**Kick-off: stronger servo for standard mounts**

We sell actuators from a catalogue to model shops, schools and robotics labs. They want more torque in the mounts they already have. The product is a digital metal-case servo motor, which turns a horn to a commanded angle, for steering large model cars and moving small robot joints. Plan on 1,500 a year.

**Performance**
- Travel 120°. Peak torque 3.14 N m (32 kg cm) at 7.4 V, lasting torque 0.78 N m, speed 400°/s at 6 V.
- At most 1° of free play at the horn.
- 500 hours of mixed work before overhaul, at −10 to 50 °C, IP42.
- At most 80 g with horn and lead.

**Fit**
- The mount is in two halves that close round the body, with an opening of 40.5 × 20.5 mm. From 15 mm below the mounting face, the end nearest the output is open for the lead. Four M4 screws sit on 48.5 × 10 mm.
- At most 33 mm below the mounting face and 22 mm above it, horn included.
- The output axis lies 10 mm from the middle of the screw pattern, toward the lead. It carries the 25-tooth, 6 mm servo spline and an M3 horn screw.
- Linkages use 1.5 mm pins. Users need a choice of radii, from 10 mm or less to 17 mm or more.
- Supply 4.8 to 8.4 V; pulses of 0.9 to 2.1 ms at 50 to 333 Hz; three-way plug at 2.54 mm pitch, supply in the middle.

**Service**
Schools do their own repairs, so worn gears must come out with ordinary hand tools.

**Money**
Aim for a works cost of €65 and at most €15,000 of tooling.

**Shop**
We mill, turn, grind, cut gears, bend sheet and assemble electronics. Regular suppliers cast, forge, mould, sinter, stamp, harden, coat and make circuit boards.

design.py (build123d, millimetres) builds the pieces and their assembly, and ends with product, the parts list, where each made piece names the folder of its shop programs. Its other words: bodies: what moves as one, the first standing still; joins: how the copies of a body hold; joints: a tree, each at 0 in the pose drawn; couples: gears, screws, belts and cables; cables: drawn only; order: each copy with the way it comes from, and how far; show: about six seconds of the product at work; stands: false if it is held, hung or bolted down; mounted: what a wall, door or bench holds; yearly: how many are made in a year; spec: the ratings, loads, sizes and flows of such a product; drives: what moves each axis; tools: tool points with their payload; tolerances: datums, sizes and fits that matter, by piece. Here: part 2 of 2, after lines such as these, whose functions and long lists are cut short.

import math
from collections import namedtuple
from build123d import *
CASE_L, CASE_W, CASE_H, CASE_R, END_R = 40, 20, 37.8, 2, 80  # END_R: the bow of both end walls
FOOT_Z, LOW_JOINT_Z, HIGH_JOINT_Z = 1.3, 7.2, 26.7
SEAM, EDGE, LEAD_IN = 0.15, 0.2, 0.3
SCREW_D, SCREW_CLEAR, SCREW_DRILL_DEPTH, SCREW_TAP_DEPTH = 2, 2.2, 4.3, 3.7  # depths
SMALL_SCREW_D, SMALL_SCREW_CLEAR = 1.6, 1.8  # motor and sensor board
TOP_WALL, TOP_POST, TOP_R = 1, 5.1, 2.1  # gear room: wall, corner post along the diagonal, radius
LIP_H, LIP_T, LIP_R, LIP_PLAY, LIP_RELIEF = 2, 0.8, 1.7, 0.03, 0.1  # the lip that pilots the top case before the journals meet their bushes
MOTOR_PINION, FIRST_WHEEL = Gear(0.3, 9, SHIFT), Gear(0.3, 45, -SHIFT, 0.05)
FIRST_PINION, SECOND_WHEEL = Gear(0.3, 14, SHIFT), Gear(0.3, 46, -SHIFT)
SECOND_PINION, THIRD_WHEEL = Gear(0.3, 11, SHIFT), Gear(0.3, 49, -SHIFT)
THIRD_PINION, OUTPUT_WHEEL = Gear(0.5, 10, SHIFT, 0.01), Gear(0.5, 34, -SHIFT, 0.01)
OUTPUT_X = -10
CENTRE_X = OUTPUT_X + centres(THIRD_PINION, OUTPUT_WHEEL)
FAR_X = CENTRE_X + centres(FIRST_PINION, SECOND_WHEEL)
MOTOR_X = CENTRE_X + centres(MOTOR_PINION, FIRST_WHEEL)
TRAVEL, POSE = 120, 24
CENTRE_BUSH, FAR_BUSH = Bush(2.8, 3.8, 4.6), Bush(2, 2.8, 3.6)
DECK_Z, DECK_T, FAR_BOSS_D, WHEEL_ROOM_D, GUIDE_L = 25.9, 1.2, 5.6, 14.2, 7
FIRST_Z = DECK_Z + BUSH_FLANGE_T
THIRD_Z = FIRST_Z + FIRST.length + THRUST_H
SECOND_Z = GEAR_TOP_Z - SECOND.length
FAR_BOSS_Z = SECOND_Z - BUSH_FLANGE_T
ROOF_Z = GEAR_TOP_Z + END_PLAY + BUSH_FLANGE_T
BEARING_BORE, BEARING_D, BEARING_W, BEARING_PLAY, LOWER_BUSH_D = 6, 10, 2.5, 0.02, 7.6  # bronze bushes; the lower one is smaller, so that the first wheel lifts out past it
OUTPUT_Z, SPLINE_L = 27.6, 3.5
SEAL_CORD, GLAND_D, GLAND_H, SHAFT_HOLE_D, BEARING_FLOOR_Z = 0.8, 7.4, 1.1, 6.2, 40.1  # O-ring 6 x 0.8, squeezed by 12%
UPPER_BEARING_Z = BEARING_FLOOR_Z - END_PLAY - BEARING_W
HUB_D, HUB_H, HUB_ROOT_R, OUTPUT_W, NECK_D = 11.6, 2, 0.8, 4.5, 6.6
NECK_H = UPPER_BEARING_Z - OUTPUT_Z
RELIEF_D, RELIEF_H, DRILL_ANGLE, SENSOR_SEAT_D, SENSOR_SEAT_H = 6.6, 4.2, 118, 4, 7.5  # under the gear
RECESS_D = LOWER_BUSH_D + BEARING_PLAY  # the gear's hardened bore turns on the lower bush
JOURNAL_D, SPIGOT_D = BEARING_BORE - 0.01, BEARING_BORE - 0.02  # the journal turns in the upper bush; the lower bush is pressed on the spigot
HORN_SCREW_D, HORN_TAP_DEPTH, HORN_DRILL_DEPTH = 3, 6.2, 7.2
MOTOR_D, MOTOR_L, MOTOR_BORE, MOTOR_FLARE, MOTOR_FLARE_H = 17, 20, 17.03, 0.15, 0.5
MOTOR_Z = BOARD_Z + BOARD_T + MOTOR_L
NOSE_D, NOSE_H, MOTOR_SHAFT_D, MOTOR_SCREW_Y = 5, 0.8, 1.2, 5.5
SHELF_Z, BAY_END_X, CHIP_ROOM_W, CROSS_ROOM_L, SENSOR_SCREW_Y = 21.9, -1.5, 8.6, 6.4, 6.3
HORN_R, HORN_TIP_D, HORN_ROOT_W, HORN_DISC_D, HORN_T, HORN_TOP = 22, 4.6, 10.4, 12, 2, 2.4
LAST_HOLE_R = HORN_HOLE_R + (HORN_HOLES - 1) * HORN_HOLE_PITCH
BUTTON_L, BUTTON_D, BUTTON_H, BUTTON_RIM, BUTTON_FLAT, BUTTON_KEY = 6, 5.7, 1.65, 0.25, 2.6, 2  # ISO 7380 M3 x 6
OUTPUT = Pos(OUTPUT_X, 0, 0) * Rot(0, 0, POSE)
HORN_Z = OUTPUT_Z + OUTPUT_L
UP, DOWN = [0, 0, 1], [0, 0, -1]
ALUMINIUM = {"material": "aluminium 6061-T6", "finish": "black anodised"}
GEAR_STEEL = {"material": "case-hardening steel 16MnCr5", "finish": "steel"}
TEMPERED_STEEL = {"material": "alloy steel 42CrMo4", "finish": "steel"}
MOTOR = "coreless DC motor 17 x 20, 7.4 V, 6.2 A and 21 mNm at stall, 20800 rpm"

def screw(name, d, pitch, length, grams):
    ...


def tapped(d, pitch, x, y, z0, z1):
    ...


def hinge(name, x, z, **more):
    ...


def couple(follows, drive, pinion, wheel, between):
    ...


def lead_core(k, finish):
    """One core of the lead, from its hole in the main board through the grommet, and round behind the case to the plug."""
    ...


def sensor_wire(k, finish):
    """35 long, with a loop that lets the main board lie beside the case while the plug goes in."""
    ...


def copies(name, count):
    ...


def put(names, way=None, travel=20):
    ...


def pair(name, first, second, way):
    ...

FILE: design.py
def pilot_datums(play):
    """The joint's face, then a side and an end of the lip, or of the room that goes over it."""
    return [[0, CASE_W / 2 - TOP_WALL / 2, HIGH_JOINT_Z], [-CASE_L / 8, CASE_W / 2 - TOP_WALL - play, HIGH_JOINT_Z + 1], [CASE_L / 2 - TOP_WALL - play, 0, HIGH_JOINT_Z + 1]]


def pilot_faces(play):
    return [{"at": [-x, -y, z], "place": 0.015} for x, y, z in pilot_datums(play)[1:]]


def seat(x, d, z, size="H7", position=0.03):
    return {"at": [x + d / 2, 0, z], "size": size, "position": position}


def shoulder(x, z):
    return {"at": [x, 0, z], "place": 0.025}


product = {
    "name": "Digital coreless servo, 32 kg cm",
    "yearly": 1500,
    "pieces": {
        "Top case": {"folder": "top_case", **ALUMINIUM},
        "Middle case": {"folder": "middle_case", **ALUMINIUM},
        "Bottom cover": {"folder": "bottom_cover", **ALUMINIUM},
        "Motor pinion": {"folder": "motor_pinion", **TEMPERED_STEEL},
        "First wheel": {"folder": "first_wheel", **TEMPERED_STEEL},
        "First pinion": {"folder": "first_pinion", **TEMPERED_STEEL},
        "Second wheel": {"folder": "second_wheel", **GEAR_STEEL},
        "Second pinion": {"folder": "second_pinion", **GEAR_STEEL},
        "Third wheel": {"folder": "third_wheel", **GEAR_STEEL},
        "Third pinion": {"folder": "third_pinion", **GEAR_STEEL},
        "Output gear": {"folder": "output_gear", **GEAR_STEEL},
        "Pin bush": {"folder": "pin_bush", "material": "phosphor bronze", "finish": "bronze"},
        "Far bush": {"folder": "far_bush", "material": "phosphor bronze", "finish": "bronze"},
        "Sensor shaft": {"folder": "sensor_shaft", "material": "aluminium 6061-T6", "finish": "aluminium"},
        "Horn": {"folder": "horn", **ALUMINIUM},
        "Grommet": {"folder": "grommet", "material": "rubber NBR", "finish": "black rubber"},
        "Thermal pad": {"folder": "thermal_pad", "material": "silicone", "finish": "grey rubber"},
        "Main board": {"folder": "main_board", "material": "FR4", "finish": "green"},
        "Encoder board": {"folder": "encoder_board", "material": "FR4", "finish": "green"},
        "Motor stator": {"bought": MOTOR, "material": "steel, nickel plated", "finish": "nickel", "grams": 14.5,
                         "threads": [tapped(SMALL_SCREW_D, 0.35, 0, side * MOTOR_SCREW_Y, 0, -2.8) for side in (-1, 1)]},
        "Motor rotor": {"bought": MOTOR, "material": "copper, steel", "finish": "copper", "grams": 2.5},
        "Lower bush": {"folder": "lower_bush", "material": "phosphor bronze", "finish": "bronze"},
        "Upper bush": {"folder": "upper_bush", "material": "phosphor bronze", "finish": "bronze"},
        "Stop pin": {"bought": "hardened dowel pin 2.5 m6 x 6, steel, ISO 8734", "material": "hardened steel, 60 HRC", "finish": "ground steel", "grams": 0.23},
        "Shaft seal": {"bought": "ORING 6x0.8"},
        "Encoder magnet": {"bought": "neodymium magnet 3 x 2, grade N35SH, magnetised across its diameter", "material": "neodymium", "finish": "nickel", "grams": 0.1},
        "Top screw": screw("pan head screw M2x14, cross recess, JIS B 1111 head, thread lock", SCREW_D, 0.4, 14, 0.35),
        "Cover screw": screw("pan head screw M2x9, cross recess, JIS B 1111 head, thread lock", SCREW_D, 0.4, 9, 0.25),
        "Motor screw": screw("pan head screw M1.6x4, cross recess, thread lock", SMALL_SCREW_D, 0.35, 4, 0.1),
        "Board screw": screw("pan head screw M1.6x4, cross recess, thread lock", SMALL_SCREW_D, 0.35, 4, 0.1),
        "Horn screw": screw("button head screw M3x6, ISO 7380, thread lock", HORN_SCREW_D, 0.5, BUTTON_L, 0.5),
        "Encoder socket": {"bought": "JST SH socket BM04B-SRSS-TB, 4 ways at 1.0", "material": "PA, tinned copper alloy", "finish": "white plastic", "grams": 0.08},
        "Encoder plug": {"bought": "JST SH plug SHR-04V-S, 4 crimped sockets at 1.0", "material": "PBT, tinned bronze", "finish": "white plastic", "grams": 0.05},
        "Plug": {"bought": "JR servo plug, 3 crimped sockets at 2.54", "material": "PBT, plated brass", "finish": "black plastic", "grams": 0.4},
    },
    "bodies": {
        "case": ["Middle case-1"],
        "output": ["Output gear-1", "Stop pin-1", "Sensor shaft-1", "Encoder magnet-1", "Horn-1", "Horn screw-1"],
        "third gear": ["Third pinion-1", "Third wheel-1"],
        "second gear": ["Second pinion-1", "Second wheel-1"],
        "first gear": ["First pinion-1", "First wheel-1"],
        "rotor": ["Motor rotor-1", "Motor pinion-1"],
    },
    # The output's upper bush slides into its seat, and the closed case shuts it in.
    # The main board lies flat on the motor's end cap, and its other end is held between the cover's seat and the grommet: its solder carries no load.
    "joins": [
        ["Motor pinion-1", "Motor rotor-1", "press"],  # with retaining compound, since so small a bore bears no tighter fit
        *[[f"{stage} pinion-1", f"{stage} wheel-1", "press"] for stage in ("First", "Second", "Third")],
        *[[f"{bush}-{k}", case, "press"] for bush in ("Pin bush", "Far bush") for k, case in ((1, "Middle case-1"), (2, "Top case-1"))],
        ["Lower bush-1", "Middle case-1", "press"],
        *[[copy, "Output gear-1", "press"] for copy in ("Stop pin-1", "Sensor shaft-1")],
        ["Encoder magnet-1", "Sensor shaft-1", "glue"],
        ["Main board-1", "Motor stator-1", "solder"], ["Encoder socket-1", "Encoder board-1", "solder"], ["Encoder plug-1", "Encoder socket-1", "press"],
    ],
    # The output's range is the controller's; its hard stops lie 17 degrees beyond each end
    "joints": [
        hinge("output", OUTPUT_X, UPPER_BEARING_Z, range=[-TRAVEL / 2 - POSE, TRAVEL / 2 - POSE]),
        hinge("third gear", CENTRE_X, THIRD_Z), hinge("second gear", FAR_X, SECOND_Z), hinge("first gear", CENTRE_X, FIRST_Z), hinge("rotor", MOTOR_X, MOTOR_Z),
    ],
    "couples": [
        couple("third gear", "output", THIRD_PINION, OUTPUT_WHEEL, ["Third pinion-1", "Output gear-1"]),
        couple("second gear", "third gear", SECOND_PINION, THIRD_WHEEL, ["Second pinion-1", "Third wheel-1"]),
        couple("first gear", "second gear", FIRST_PINION, SECOND_WHEEL, ["First pinion-1", "Second wheel-1"]),
        couple("rotor", "first gear", MOTOR_PINION, FIRST_WHEEL, ["Motor pinion-1", "First wheel-1"]),
    ],
    "drives": [{"joint": "output", "by": ["Motor stator-1", "Motor rotor-1"], "rated": 0.78, "peak": 3.14, "speed": 400, "brake": False}],
    # The rated 8 kg cm, at the horn's last hole
    "tools": [{"on": "Horn-1", "at": list((OUTPUT * Pos(0, LAST_HOLE_R, HORN_Z + HORN_TOP)).position), "payload_kg": round(80 / LAST_HOLE_R, 2)}],
    # Rails: V+, 4.8 to 8.4 V and 6.2 A at most, from the plug by the red and brown cores to J1 of the main board;
    #   3.3 V, 20 mA, from its regulator U2 for the controller U1 and the angle chip.
    # Command: 0.9 to 2.1 ms at 50 to 333 Hz, by the orange core to U1, whose pin PA1 is also its one-wire serial port.
    # Motor: the bridge Q1 to Q4, straight to the two tabs that are soldered in the board, and back through the shunt R14.
    # Encoder: MT6701 under the magnet; ground, SDA, SCL and 3.3 V by four wires from J2 to the keyed plug on the encoder board.
    # There is no brake, fan or stop button: the drive stops when the supply is taken away. The model's supply carries the fuse.
    # Heat: the case sheds the 2.4 W of the rated torque. The coater prints the hot-surface sign on the top panel.
    "cables": [
        lead_core(-1, "orange plastic"), lead_core(0, "red plastic"), lead_core(1, "brown plastic"),
        *[sensor_wire(k, f"{colour} plastic") for k, colour in enumerate(("black", "white", "yellow", "red"))],
    ],
    "order": [
        put(["Middle case-1"]),
        put(["Pin bush-1", "Far bush-1", "Lower bush-1"], UP),
        {"group": "motor", "steps": [put(["Motor stator-1", "Motor rotor-1"]), put(["Motor pinion-1"], UP, 8)]},
        put(["@motor"], DOWN, 30),
        put(copies("Motor screw", 2), UP),
        pair("first", "First wheel-1", "First pinion-1", UP),
        put(["@first"], UP),
        pair("second", "Second wheel-1", "Second pinion-1", UP),
        put(["@second"], UP),
        # The magnet is bonded in a jig whose field turns its north pole to the stop pin, within 5 degrees
        {"group": "output", "steps": [put(["Output gear-1"]), put(["Stop pin-1"], UP, 12), put(["Sensor shaft-1"], DOWN, 12), put(["Encoder magnet-1"], DOWN, 12)]},
        put(["@output"], UP),
        pair("third", "Third pinion-1", "Third wheel-1", UP),
        put(["@third"], UP),
        put(["Upper bush-1"], UP),
        put(["Shaft seal-1"], UP),
        {"group": "top", "steps": [put(["Top case-1"]), put(["Pin bush-2", "Far bush-2"], DOWN)]},
        put(["@top"], UP, 25),
        put(copies("Top screw", 4), UP),
        pair("encoder", "Encoder board-1", "Encoder socket-1", DOWN),
        put(["@encoder"], DOWN, 25),
        put(copies("Board screw", 2), DOWN, 25),
        # Lead and encoder wires are soldered to the main board on the bench; in the case, only the motor's two tabs are
        put(["Encoder plug-1"], DOWN, 20),
        put(["Grommet-1"], DOWN, 10),
        put(["Main board-1"], DOWN, 10),
        put(["Plug-1"], UP, 10),
        # With the pads TP1 to TP3 still open, U1 is programmed, takes its zero midway between the two stops, and has its current limit trimmed
        # In service, the pads TP4 and TP5, bridged at switch-on, make it take its zero again
        pair("cover", "Bottom cover-1", "Thermal pad-1", UP),
        put(["@cover"], DOWN, 12),
        put(copies("Cover screw", 4), DOWN, 12),
        put(["Horn-1"], UP, 10),
        put(["Horn screw-1"], UP, 12),
    ],
    "show": [
        {"move": {"output": TRAVEL / 2 - POSE}, "seconds": 1}, {"move": {"output": -TRAVEL / 2 - POSE}, "seconds": 2},
        {"move": {"output": -POSE}, "seconds": 1}, {"move": {"output": TRAVEL / 2 - POSE}, "seconds": 1}, {"move": {"output": 0}, "seconds": 1},
    ],
    # Each half has its pilot and its gear seats cut in one set-up. They hold the centre distances to 0.03 and the end plays to 0.1.
    "tolerances": {
        "Middle case": {"general": "ISO 2768-fH", "datums": pilot_datums(LIP_PLAY), "features": [
            *pilot_faces(LIP_PLAY),
            seat(OUTPUT_X, SPIGOT_D, OUTPUT_Z + 1, "js7"), seat(CENTRE_X, CENTRE_BUSH.d, DECK_Z - 1), seat(FAR_X, FAR_BUSH.d, FAR_BOSS_Z - 1),
            seat(MOTOR_X, MOTOR_BORE, SHELF_Z + 1, position=0.06),
            shoulder(OUTPUT_X + (SPIGOT_D + NECK_D) / 4, OUTPUT_Z), shoulder(CENTRE_X + CENTRE_BUSH.flange_d / 2, DECK_Z), shoulder(FAR_X + FAR_BUSH.flange_d / 2, FAR_BOSS_Z)]},
        "Top case": {"general": "ISO 2768-fH", "datums": pilot_datums(0), "features": [
            *pilot_faces(0),
            seat(OUTPUT_X, BEARING_D, UPPER_BEARING_Z + 1), seat(CENTRE_X, CENTRE_BUSH.d, ROOF_Z + 1), seat(FAR_X, FAR_BUSH.d, ROOF_Z + 1),
            shoulder(OUTPUT_X + BEARING_D / 2 - LEAD_IN, BEARING_FLOOR_Z), shoulder(CENTRE_X + CENTRE_BUSH.flange_d / 2, ROOF_Z)]},
        "Output gear": {"general": "ISO 2768-fH", "datums": [[(RECESS_D + RELIEF_D) / 4, 0, BEARING_W], [RECESS_D / 2, 0, 1]], "features": [
            seat(0, JOURNAL_D, NECK_H + 1, "js5", 0.01), shoulder((JOURNAL_D + NECK_D) / 4, NECK_H)]},
    },
    "stands": False, "mounted": ["Top case-1"],
    "spec": {"grams": 63.7, "volts": 7.4, "ip": 42, "celsius": [-10, 50]},
}
